Hello,

We make gas pool heaters that stand outdoors under a weather cap. More of our customers now put the heater in a plant room, so we need an indoor draft hood that the fitter puts on in place of the cap. We expect to need 2,000 a year, all for our 53 kW heater with an atmospheric burner.

The hood must keep the flame steady when the chimney pulls hard, when wind blows down the vent at up to 12 Pa, and when the vent is blocked. It has to do this with no power and no attention from the owner.

It stands on the heater's flue opening, which is 340 x 170 mm with a flat steel rim 30 mm wide all round and no gasket. The rim has four holes for No. 10 sheet metal screws, at the corners of a rectangle 180 mm along the opening and 195 mm across it, centred on the opening. On top, the hood takes the plain end of 6 inch vent pipe, 152.4 mm bore, held by three No. 8 screws. The pipe's weight and the fitter's push come to 50 N downwards.

Please stay within 570 mm along the opening, 240 mm across it and 460 mm in height. One person lifts the hood into place, so keep it to 5 kg. Flue gas reaches it at up to 200 °C and the rooms are damp. The colour is dark grey-green, to match the heater.

I understand you run a general sheet metal works, with cutting, punching, forming, rolling, spinning, pressing and all the usual welding, and have outside platers, painters, enamellers, foundries and fastener merchants to call on.

Regards,
Product manager, pool heaters

---

**What the hood has to do**

At 53 kW, with about 50% excess air, the heater gives off roughly 75 m³/h of flue gas at room temperature. At 200 °C that is about 123 m³/h, or 0.034 m³/s. There are four cases:

- Normal draft: the gas rises into the vent.
- Strong draft: the chimney must draw room air, not burner air.
- Downdraft, 12 Pa: outside air must turn aside before it reaches the burner.
- Blocked vent: all the flue gas must escape into the room with little back pressure.

The structural load is 50 N down from the vent pipe.

**Design decisions**

1. **Fixed openings, no damper.** A hinged flap could balance the draft, but it can stick in a damp room and nobody will look after it. Permanent openings between burner and vent serve all four cases with nothing moving.

2. **Openings at the two ends.** The long sides carry the screws, and the 240 mm limit leaves little room to flare them. So the long sides are flat panels, 174 mm over their outer faces, and the hood spreads lengthwise. Each opening runs 130 mm from the panel's waist to its shoulder, between panels 172.4 mm apart: 224 cm². The pair gives 448 cm², more than the outlet and throat together (351 cm²).

3. **Sloping skirts.** Upright skirts dropped from the 248 mm top would leave only about 15 mm beside the inlet guides at their lower edges. A full-length box would work, but needs about 0.12 m² more sheet, or 0.7 kg. Skirts 311 mm long, 25° from upright, open the ends without that box. Overall length is 511 mm.

4. **A throat that a baffle can cover.** Downdraft must not fall straight into the heater. A baffle over the whole 346 mm inlet would not fit: at its height the skirts are only about 330 mm apart. So two guides lean inward at 60° and narrow the inlet to 102.6 mm. Between their tabs the throat is 102.6 x 170 mm = 174 cm², just under the 177 cm² of the 150 mm outlet. Gas passes it at 0.034 / 0.0174 = 2 m/s.

5. **A shallow roof for the baffle.** A flat plate gives a downdraft no direction. A steep roof would send rising flue gas down toward the room. At 15° the roof sheds air to both ends, and flue gas leaves its eaves nearly level. It is 145 mm across the eaves, 21 mm past the throat on each side. Each eave is 83.3 mm from the skirt, which leaves 83.3 x 172.4 mm = 144 cm² a side.

6. **The pipe goes over the collar.** The collar is 151.6 mm outside, so a 152.4 mm pipe has 0.4 mm of play a side before paint. The pipe stands on the collar's root and laps it by about 12.5 mm, enough for the three screws. Drawing the 13 mm collar stretches its edge from a hole of about 126 mm to 150.8 mm, or 20%. A 16 mm collar would need 26%, more than the 22% elongation that this steel guarantees.

7. **One sheet, 0.8 mm galvanised DX51D.** It folds, spot welds and draws, and zinc protects cut edges in a damp room. About 0.61 m² at 6.28 kg/m² is 3.8 kg, or 3.9 kg painted. At 1.2 mm the hood would weigh nearly 6 kg. Aluminised DX51D+AS120 stands 450 °C and is the alternative if the gas runs hotter than stated, since 200 °C is about the limit for zinc in long service.

8. **Welds for the shell, rivets for the inside.** Laps on the wrapper and guides lie outside the panels, where they can be spot welded. The baffle goes in after the shell is closed, so it is held by blind rivets set from outside. Rivets also locate the guides' inner tabs before welding.

9. **A strap between the panels.** Until the wrapper is on, nothing else ties the panels' top edges. The strap is 18 mm wide and flush with those edges. It crosses under the outlet and hides 18 x 150 mm = 27 cm², 15% of it.

10. **Slots across the feet.** The slots are 6 x 12 mm, 180 mm apart along each side and 195 mm apart across the hood. They give the screws 3.6 mm of adjustment each way across it. The screws stand 10.5 mm from the wall, so the fitter needs a long or slim driver.

11. **A spill switch in one skirt.** With the vent blocked, the burner would run on and spill its gas into the room. A thermal switch with manual reset sits 55 mm above the skirt's lower edge. Hot gas gathers there before it spills, while in normal draft room air passes. The switch breaks the heater's own burner circuit, so the hood itself needs no power.

**Making the pieces**

At 2,000 a year one collar tool is worth having, but blanking dies are not. All blanks are laser cut.

- Side panel, 2: one bend for the foot. It is symmetric, so one blank serves both sides.
- Inlet guide, 2: tabs, laps, then foot folded on the brake. 2 mm reliefs separate the lap from the tab.
- Baffle, 1: four tabs folded, then the ridge. The tabs stop short of the ridge and are mitred.
- Strap, 1: cut from the panels' offcuts, two bends.
- Wrapper, 1: laps and skirts folded, then the collar drawn up into a ring die. The collar stands about 10 mm from the laps' bends, where it would foul an ordinary brake die, so it comes last. V notches keep the laps from colliding at the folds.
- Bought: ten steel blind rivets, ISO 15979, 4 x 6, in 4.2 mm holes, two of them with heads already painted. Also the spill switch, with a ceramic body and a steel flange, and its heat-proof lead, which is packed with the hood but isn't in the model yet.
- Finish: 60 µm of dark grey-green silicone-polyester powder, rated for 300 °C, after welding.

**Assembly, upside down in a jig**

1. Place one panel, the strap and the second panel, and weld the strap's tabs.
2. Seat the wrapper on the panels' edges and weld its laps while the shell is empty and open to the electrodes.
3. Bring the baffle in through the foot and set its four rivets.
4. Slide each guide in between the panels, then inward until its laps lie outside them.
5. Set the guides' four rivets, then weld laps and tabs with all four feet held to a flat frame that leaves the inlet open to the electrodes.
6. Check the collar with a ring gauge, then coat.
7. Rivet the spill switch to the skirt from outside. It comes after coating, as the curing oven would harm it.

**Check against the brief**

- Size: met. 511 x 216 x 410 mm against 570 x 240 x 460 mm.
- Mass: met. 4.0 kg with the spill switch, against 5 kg.
- Heater opening: met. The inlet is about 345 x 172 mm over 340 x 170 mm, and the feet stay on the rim, 392 x 216 mm overall against 400 x 230 mm.
- Screw holes: met, with adjustment across the hood.
- Flat seat without gasket: to be measured on the first hoods.
- Vent pipe: met. The coated collar is about 151.7 mm against a 152.4 mm bore.
- 50 N from the pipe: to be tested. If half the load bends the collar's wall across the panels, stress is (25 x 172 / 4) / (0.8 x 13² / 6) = 48 MPa. This ignores twist in the ring.
- Strong draft and 12 Pa downdraft: to be tested on the heater. Between the outlet and the room, the passages beside the baffle and through the two ends are larger than the outlet.
- Blocked vent: to be tested. The skirts end 95 mm below the throat, so gas must push down by about 0.095 x 9.81 x 0.46 = 0.4 Pa before it spills. The spilt gas can bring carbon monoxide into the plant room, so the hood depends on its spill switch. The trip temperature has to be found on the heater, and the buyer has to say where the lead joins the burner's safety circuit. Before release the switch must be shown on the heater to shut off the burner with the vent blocked.
- 200 °C: within the powder's rating, but with no margin on the zinc. The guides and the baffle, in undiluted gas, are the pieces to watch. Their temperature has to be measured on the heater, and they change to DX51D+AS120 if zinc won't last at it.
- Damp room: to be tested. Spray may miss some inner faces, which then rely on zinc alone. The spill switch gets no powder, so its flange has to be bought zinc plated, and the switch must still trip after long damp.
- No power or attention: to be tested. Nothing that steers the gas moves, but the spill switch needs a hand each time it trips. The buyer has to say whether a shut-off with manual reset will do after a blockage, as the brief asks for a steady flame and no attention. The switch must not trip in a 12 Pa downdraft, which also spills gas into the room. How long that spill may last stays open until the buyer gives the room's ventilation.
- Colour: match not shown. The powder is dark grey-green, but the buyer has to send the heater's colour number or a sample. The spill switch stays uncoated.
- 2,000 a year: not shown. It is about 40 a week, and the minutes per hood at the brake and the welder have to be added up.

Two more points stay open. The strap cuts the free outlet to 150 cm², 0.86 of the throat. If flue gas spills in normal draft on the heater, the strap must be narrower. The laps have no sealer, so a little flue gas can seep out there when the vent is blocked. The blocked-vent test has to show whether they need one.

design.py (build123d, millimetres) builds the pieces and their assembly, and ends with product, the parts list, where each made piece names the folder of its shop programs. Its other words: bodies: what moves as one, the first standing still; joins: how the copies of a body hold; order: each copy with the way it comes from, and how far; stands: false if it is held, hung or bolted down; mounted: what a wall, door or bench holds; set: formed after fitting; part_of: the larger machine; yearly: how many are made in a year; spec: the ratings, loads, sizes and flows of such a product.

FILE: design.py
from math import cos, radians, sin, tan

from build123d import *


T = 0.8                     # sheet thickness
R = 1                       # inside radius of its bends
WIDTH = 174                 # over the side panels
HEIGHT = 397                # foot to flat top
LAP = 16                    # spot-welded flanges outside the side panels
WELD_PLAY = 0.2             # a side, at the laps and the strap, for the brake's scatter; the electrodes close it
RIVET_PLAY = 0.4            # a side, so that guides and baffle slide in between the panels; the rivets close it
SEAT = 1.2                  # from the wrapper's outer face to the panels' edges, which seat in its bends
MITRE = 45                  # ends of flanges that meet at a fold
RELIEF = 2                  # between bends that meet
CORNER_R = 2                # free corners of the feet

TOP_L = 248
SKIRT_L = 311
SKIRT_SLOPE = 65
SKIRT_LAP_TAPER = 15        # toward the skirt's lower edge
COLLAR_BORE = 150           # 151.6 outside: the plain end of 6 inch vent pipe (152.4 bore) slips over it and stands on the top
COLLAR_H = 13               # lap for the pipe's three No. 8 screws
COLLAR_ROOT_R = 1.6

INLET_L = 346
SIDE_FOOT = 21
SLOT_L, SLOT_W = 12, 6      # for No. 10 sheet metal screws into the heater
SLOT_PITCH = 180
SLOT_OUT = 10.5             # from the panel's face

GUIDE_SLOPE = 60
GUIDE_FOOT = 23
GUIDE_LAP_L = 73            # up to the waist of the side panels
GUIDE_TAPER = 30            # lower ends of its laps and tabs
GUIDE_L = 242               # up to a throat 102 wide, which has the collar's area
TAB = 24                    # riveted flanges of guides and baffle

BAFFLE_L = 75               # ridge to eave: the roof overhangs the throat
BAFFLE_SLOPE = 15           # shallow, so that the flue gas leaves its eaves nearly level
RIDGE_Z = 328

STRAP_W = 18
STRAP_TAB = 22
DENT_D, DENT_DEPTH = 6, 0.15  # left by the electrode in the middle of each tab

RIVET_D, RIVET_HOLE = 4, 4.2                # ISO 15979 blind rivet
HEAD_D, HEAD_H, MANDREL_D = 8.4, 1.3, 2.4
TAIL_D, TAIL_L = 5.6, 3                     # as set
UPPER_RIVET = (38.5, 305)   # x, z
LOWER_RIVET = (48.5, 185)   # x, z

SWITCH_DOWN = 250           # along the skirt, to where hot gas gathers before it spills
SWITCH_D, SWITCH_HOLE = 16, 17
SWITCH_H, SWITCH_CAP = 12, 5  # outside the skirt, and in the gas
SWITCH_FLANGE = T + RIVET_PLAY  # fills the rivets' grip
SWITCH_PITCH = 36           # of its two rivets, with room for the tool beside the body

BEND = R + T                # outside radius
INSIDE = WIDTH - 2 * (T + RIVET_PLAY)   # over the tabs of guides and baffle
OUTSIDE = WIDTH + 2 * (T + WELD_PLAY)   # over the laps
STRAP_L = WIDTH - 2 * (T + WELD_PLAY)
RIVETS = [(side * x, z) for x, z in (LOWER_RIVET, UPPER_RIVET) for side in (1, -1)]
SWITCH_SEAT = Pos(TOP_L / 2, 0, 0) * Rot(0, SKIRT_SLOPE, 0) * Pos(SWITCH_DOWN, 0, 0)  # on the wrapper's outer face


def polar(start, length, angle):
    return start[0] + length * cos(radians(angle)), start[1] + length * sin(radians(angle))


def setback(angle, radius=BEND):
    """From the corner of two faces to where their bend begins."""
    return radius * tan(radians(angle / 2))


def section(*points, radius=BEND):
    """A folded strip, one thickness to the right of the line through the points."""
    with BuildSketch() as strip:
        with BuildLine():
            FilletPolyline(*points, radius=radius)
            offset(amount=T, side=Side.RIGHT)
        make_face()
    return strip.sketch


def leg_outline(start, end, width, tapers):
    """The flat of a flange beyond its bend; its ends are cut at these angles to the bend."""
    leg = width - BEND
    first, last = (leg * tan(radians(90 - taper)) for taper in tapers)
    return (start, 0), (end, 0), (end - last, leg), (start + first, leg)


def flanges(start, end, over, width, tapers=(90, 90)):
    """Two flanges, folded down from the edges of a face on z = 0, from x = start to end."""
    with BuildPart() as pair:
        with BuildSketch(Plane.YZ.offset(start)):
            with Locations((over / 2 - BEND, -BEND)):
                Circle(BEND)
                Circle(R, mode=Mode.SUBTRACT)
                Rectangle(BEND, BEND, align=Align.MIN, mode=Mode.INTERSECT)
        extrude(amount=end - start)
        with BuildSketch(Plane((0, over / 2, -BEND), x_dir=(1, 0, 0), z_dir=(0, 1, 0))):
            Polygon(*leg_outline(start, end, width, tapers), align=None)
        extrude(amount=-T)
        mirror(about=Plane.XZ)
    return pair.part


def side_outline():
    """Right half of a side panel, from the foot up; its edges clear the guide's bends and carry the wrapper."""
    on_guide = polar((INLET_L / 2, T), GUIDE_LAP_L + RELIEF / 2, 180 - GUIDE_SLOPE)
    waist = polar(on_guide, BEND, 270 - GUIDE_SLOPE)
    heel = (waist[0] + (waist[1] - BEND) / tan(radians(GUIDE_SLOPE)), BEND)
    top = (TOP_L / 2 - setback(SKIRT_SLOPE, SEAT), HEIGHT - SEAT)
    shoulder = polar(top, SKIRT_L - setback(SKIRT_SLOPE, SEAT), -SKIRT_SLOPE)
    return [heel, waist, shoulder, top]


def make_side_panel():
    """Flat wall with a slotted foot; symmetric, so it serves both sides."""
    half = side_outline()
    with BuildPart() as panel:
        with BuildSketch(Plane.XZ):
            Polygon(*half, *[(-x, z) for x, z in reversed(half)], align=None)
            with Locations(RIVETS):
                Circle(RIVET_HOLE / 2, mode=Mode.SUBTRACT)
        extrude(amount=-T)
        with BuildSketch(Plane.YZ):
            add(section((-SIDE_FOOT, T), (0, T), (0, 2 * BEND), radius=R))
            Rectangle(2 * SIDE_FOOT, 2 * BEND, mode=Mode.INTERSECT)
        extrude(amount=half[0][0], both=True)
        fillet(panel.edges().filter_by(Axis.Z).group_by(Axis.Y)[0], CORNER_R)
        with BuildSketch():
            with Locations((-SLOT_PITCH / 2, -SLOT_OUT), (SLOT_PITCH / 2, -SLOT_OUT)):
                SlotOverall(SLOT_L, SLOT_W, rotation=90)
        extrude(amount=T, mode=Mode.SUBTRACT)
    return panel.part


def make_wrapper():
    """Top and both skirts in one, with six laps and the collar drawn up from the top."""
    x, z = polar((TOP_L / 2, 0), SKIRT_L, -SKIRT_SLOPE)
    top_laps = flanges(RELIEF - TOP_L / 2, TOP_L / 2 - RELIEF, OUTSIDE, LAP, (MITRE, MITRE))
    skirt_laps = flanges(RELIEF, SKIRT_L, OUTSIDE, LAP, (MITRE, SKIRT_LAP_TAPER))
    collar = COLLAR_BORE / 2 + T
    root = collar + COLLAR_ROOT_R
    with BuildPart() as wrapper:
        with BuildSketch(Plane.XZ):
            add(section((-x, z), (-TOP_L / 2, 0), (TOP_L / 2, 0), (x, z)))
        extrude(amount=OUTSIDE / 2 - BEND, both=True)
        add(top_laps)
        with PolarLocations(TOP_L / 2, 2):
            add(skirt_laps, rotation=(0, SKIRT_SLOPE, 0))
        Hole(root, depth=T)
        with BuildSketch(Plane.XZ):
            add(section((collar, COLLAR_H), (collar, 0), (root + T, 0), radius=COLLAR_ROOT_R))
        revolve(axis=Axis.Z)
        with Locations(SWITCH_SEAT):
            Hole(SWITCH_HOLE / 2, depth=T)
            with GridLocations(0, SWITCH_PITCH, 1, 2):
                Hole(RIVET_HOLE / 2, depth=T)
    return wrapper.part


def make_inlet_guide():
    """Foot and leaning wall: it laps the side panels below their waist, and runs on between them."""
    laps = flanges(-GUIDE_LAP_L, -RELIEF, OUTSIDE, LAP, (90, GUIDE_TAPER))
    tabs = flanges(-GUIDE_L, -GUIDE_LAP_L - RELIEF, INSIDE, TAB, (90, GUIDE_TAPER))  # tapered, so that the panel can give at the waist
    with BuildPart() as guide:
        for length, over in ((GUIDE_LAP_L, OUTSIDE), (GUIDE_L, INSIDE)):
            with BuildSketch(Plane.XZ):
                add(section(polar((0, T), length, 180 - GUIDE_SLOPE), (0, T), (GUIDE_FOOT, T), radius=R))
            extrude(amount=over / 2 - BEND, both=True)
        fillet(guide.edges().filter_by(Axis.Z).group_by(Axis.X)[-1], CORNER_R)
        with Locations(Pos(0, 0, T) * Rot(0, GUIDE_SLOPE, 0)):
            add([laps, tabs])
            with Locations((-GUIDE_LAP_L - RELIEF / 2, 0)), GridLocations(0, INSIDE - 2 * BEND, 1, 2):
                Hole(RELIEF / 2, depth=T)
        with BuildSketch(Plane.XZ):
            with Locations((LOWER_RIVET[0] - INLET_L / 2, LOWER_RIVET[1])):
                Circle(RIVET_HOLE / 2)
        extrude(amount=WIDTH / 2, both=True, mode=Mode.SUBTRACT)
    return guide.part


def make_baffle():
    # A roof over the throat that sheds a downdraft to the relief openings
    x, z = polar((0, 0), BAFFLE_L, -BAFFLE_SLOPE)
    tabs = flanges(RELIEF, BAFFLE_L, INSIDE, TAB, (MITRE, 90))
    with BuildPart() as baffle:
        with BuildSketch(Plane.XZ):
            add(section((-x, z), (0, 0), (x, z)))
        extrude(amount=INSIDE / 2 - BEND, both=True)
        with PolarLocations(0, 2):
            add(tabs, rotation=(0, BAFFLE_SLOPE, 0))
        with BuildSketch(Plane.XZ):
            with Locations([(side * UPPER_RIVET[0], UPPER_RIVET[1] - RIDGE_Z) for side in (-1, 1)]):
                Circle(RIVET_HOLE / 2)
        extrude(amount=WIDTH / 2, both=True, mode=Mode.SUBTRACT)
    return baffle.part


def make_strap():
    """Ties the side panels under the collar, flush with their top edges."""
    y = STRAP_L / 2
    with BuildPart() as strap:
        with BuildSketch(Plane.YZ):
            add(section((-y, -STRAP_TAB), (-y, 0), (y, 0), (y, -STRAP_TAB)))
        extrude(amount=STRAP_W / 2, both=True)
        with BuildSketch(Plane.XZ):
            with Locations((0, -STRAP_TAB / 2)):
                Circle(DENT_D / 2)
        extrude(amount=y - T + DENT_DEPTH, both=True, mode=Mode.SUBTRACT)
    return strap.part


def make_blind_rivet():
    """As set through two sheets; the domed head bears on z = 0, and the mandrel's stub plugs the tail."""
    grip, bore, shank, tail, head = 2 * T + RIVET_PLAY, MANDREL_D / 2, RIVET_D / 2, TAIL_D / 2, HEAD_D / 2
    with BuildPart() as rivet:
        with BuildSketch(Plane.XZ):
            with BuildLine():
                Polyline((bore, HEAD_H), (bore, -grip), (0, -grip), (0, -grip - TAIL_L), (shank, -grip - TAIL_L),
                         (tail, -grip - TAIL_L / 2), (tail, -grip), (shank, -grip), (shank, 0), (head, 0), (head, HEAD_H / 4))
                RadiusArc((head, HEAD_H / 4), (bore, HEAD_H), -HEAD_D)
            make_face()
        revolve(axis=Axis.Z)
    return rivet.part


def make_spill_switch():
    """Its flange bears on z = 0, with the cap through the skirt; the reset button stands between the blades."""
    with BuildPart() as switch:
        with BuildSketch():
            SlotOverall(SWITCH_PITCH + 12, SWITCH_D + 4, rotation=90)
            with GridLocations(0, SWITCH_PITCH, 1, 2):
                Circle(RIVET_HOLE / 2, mode=Mode.SUBTRACT)
        extrude(amount=SWITCH_FLANGE)
        with BuildSketch(Plane.XY.offset(-SWITCH_CAP)):
            Circle(SWITCH_D / 2)
        extrude(amount=SWITCH_CAP + SWITCH_H)
        with BuildSketch(Plane.XY.offset(SWITCH_H)):
            with GridLocations(0, 10, 1, 2):
                Rectangle(6.3, 0.8)
        extrude(amount=8)
        with BuildSketch(Plane.XY.offset(SWITCH_H)):
            Circle(2)
        extrude(amount=3)
    return switch.part


if __name__ == "__main__":
    side_panel, guide, rivet = make_side_panel(), make_inlet_guide(), make_blind_rivet()
    turns = [Rot(0, 0, 0), Rot(0, 0, 180)]
    switch_seat = Pos(0, 0, HEIGHT) * SWITCH_SEAT
    seats = [turn * Location((x, -WIDTH / 2, z), (90, 0, 0)) for turn in turns for x, z in RIVETS]
    seats += [switch_seat * Pos(0, side * SWITCH_PITCH / 2, SWITCH_FLANGE) for side in (-1, 1)]
    assembly = Compound(children=[
        *[turn * Pos(0, -WIDTH / 2, 0) * side_panel for turn in turns],  # Side panel
        *[turn * Pos(INLET_L / 2, 0, 0) * guide for turn in turns],  # Inlet guide
        Pos(0, 0, RIDGE_Z) * make_baffle(),  # Baffle-1
        Pos(0, 0, HEIGHT - SEAT) * make_strap(),  # Strap-1
        Pos(0, 0, HEIGHT) * make_wrapper(),  # Wrapper-1
        *[seat * rivet for seat in seats],  # Blind rivet
        switch_seat * make_spill_switch(),  # Spill switch-1
    ])

STOCK = "aluminised steel DX51D+AS120"  # not used here: the alternative for hotter gas, good for 450 C, and needs no powder where the spray doesn't reach
STEEL = "galvanised steel DX51D"
PAINT = "#39403e paint"
PANELS = ["Side panel-1", "Side panel-2"]
RIVETED = ["Inlet guide-1", "Inlet guide-2", "Baffle-1", "Baffle-1", "Inlet guide-2", "Inlet guide-1", "Baffle-1", "Baffle-1", "Wrapper-1", "Wrapper-1"]
SKIRT_OUT = [sin(radians(SKIRT_SLOPE)), 0, cos(radians(SKIRT_SLOPE))]  # square to the skirt that carries the switch
INLET, OUTLET = [0, 0, 5], [COLLAR_BORE / 4, 0, HEIGHT + COLLAR_H / 2]
WAIST, SHOULDER = side_outline()[1:3]
ROOM = [SHOULDER[0], 0, WAIST[1]]  # outside a relief opening, under the skirt's edge

product = {
    "name": "Indoor draft hood",
    "yearly": 2000,
    "part_of": "gas pool heater",
    "stands": False,
    "mounted": PANELS,  # screwed to the heater through the four slots
    "pieces": {
        "Side panel": {"folder": "side_panel", "material": STEEL, "finish": PAINT},
        "Inlet guide": {"folder": "inlet_guide", "material": STEEL, "finish": PAINT},
        "Baffle": {"folder": "baffle", "material": STEEL, "finish": PAINT},
        "Strap": {"folder": "strap", "material": STEEL, "finish": PAINT},
        "Wrapper": {"folder": "wrapper", "material": STEEL, "finish": PAINT},
        "Blind rivet": {"bought": "blind rivet ISO 15979 4 x 6, steel", "material": "steel", "finish": PAINT, "set": True},
        "Spill switch": {"bought": "thermal switch with manual reset, ceramic body, steel flange with two 4.2 holes 36 apart", "material": "steel"},
    },
    "bodies": {"hood": PANELS},
    "joins": [
        # resistance spot welds: about 50 apart on the laps and the guides' tabs, with offset electrodes, and one in each tab of the strap
        *[[piece, panel, "weld"] for piece in ("Strap-1", "Inlet guide-1", "Inlet guide-2", "Wrapper-1") for panel in PANELS],
        # the mandrel swells each tail behind the tab, and clamps it to the side panel;
        # the last two swell behind the skirt, and clamp the switch's flange under their heads
        *[[f"Blind rivet-{n}", piece, "stake"] for n, piece in enumerate(RIVETED, 1)],
    ],
    # built upside down in a jig; the wrapper is welded while the shell is still empty and open to the electrodes.
    # Pins in the rivet holes hold baffle and guides until they are fast
    "order": [
        {"put": ["Side panel-1"]},
        {"put": ["Strap-1"], "from": [0, 1, 0], "travel": 30},
        {"put": ["Side panel-2"], "from": [0, 1, 0], "travel": 30},
        {"put": ["Wrapper-1"], "from": [0, 0, 1], "travel": 300},
        {"put": ["Baffle-1"], "from": [0, 0, -1], "travel": 340},
        {"put": [f"Blind rivet-{n}" for n in (3, 4)], "from": [0, -1, 0], "travel": 20},
        {"put": [f"Blind rivet-{n}" for n in (7, 8)], "from": [0, 1, 0], "travel": 20},
        {"put": ["Inlet guide-1"], "path": [[25, 0, 0], [130, 0, -225]]},
        {"put": ["Inlet guide-2"], "path": [[-25, 0, 0], [-130, 0, -225]]},
        {"put": [f"Blind rivet-{n}" for n in (1, 2)], "from": [0, -1, 0], "travel": 20},
        {"put": [f"Blind rivet-{n}" for n in (5, 6)], "from": [0, 1, 0], "travel": 20},
        # after coating
        {"put": ["Spill switch-1"], "from": SKIRT_OUT, "travel": 40},
        {"put": [f"Blind rivet-{n}" for n in (9, 10)], "from": SKIRT_OUT, "travel": 20},
    ],
    "spec": {
        "size": [510, 225, 410],
        "celsius": [-10, 200],
        # the vent pipe's rim stands on the top, round the collar, with 50 N in all
        "loads": [{"on": "Wrapper-1", "newtons": 25, "way": [0, 0, -1], "at": [side * (COLLAR_BORE / 2 + 2 * T), 0, HEIGHT]} for side in (-1, 1)],
        "flows": [
            {"of": "flue gas", "bar": 0, "in": INLET, "out": OUTLET, "bore": COLLAR_BORE},  # up to the vent
            {"of": "flue gas", "bar": 0, "in": INLET, "out": ROOM, "bore": COLLAR_BORE},  # with the vent blocked
            {"of": "air", "bar": 0, "in": OUTLET, "out": ROOM, "bore": COLLAR_BORE},  # a downdraft
        ],
    },
}
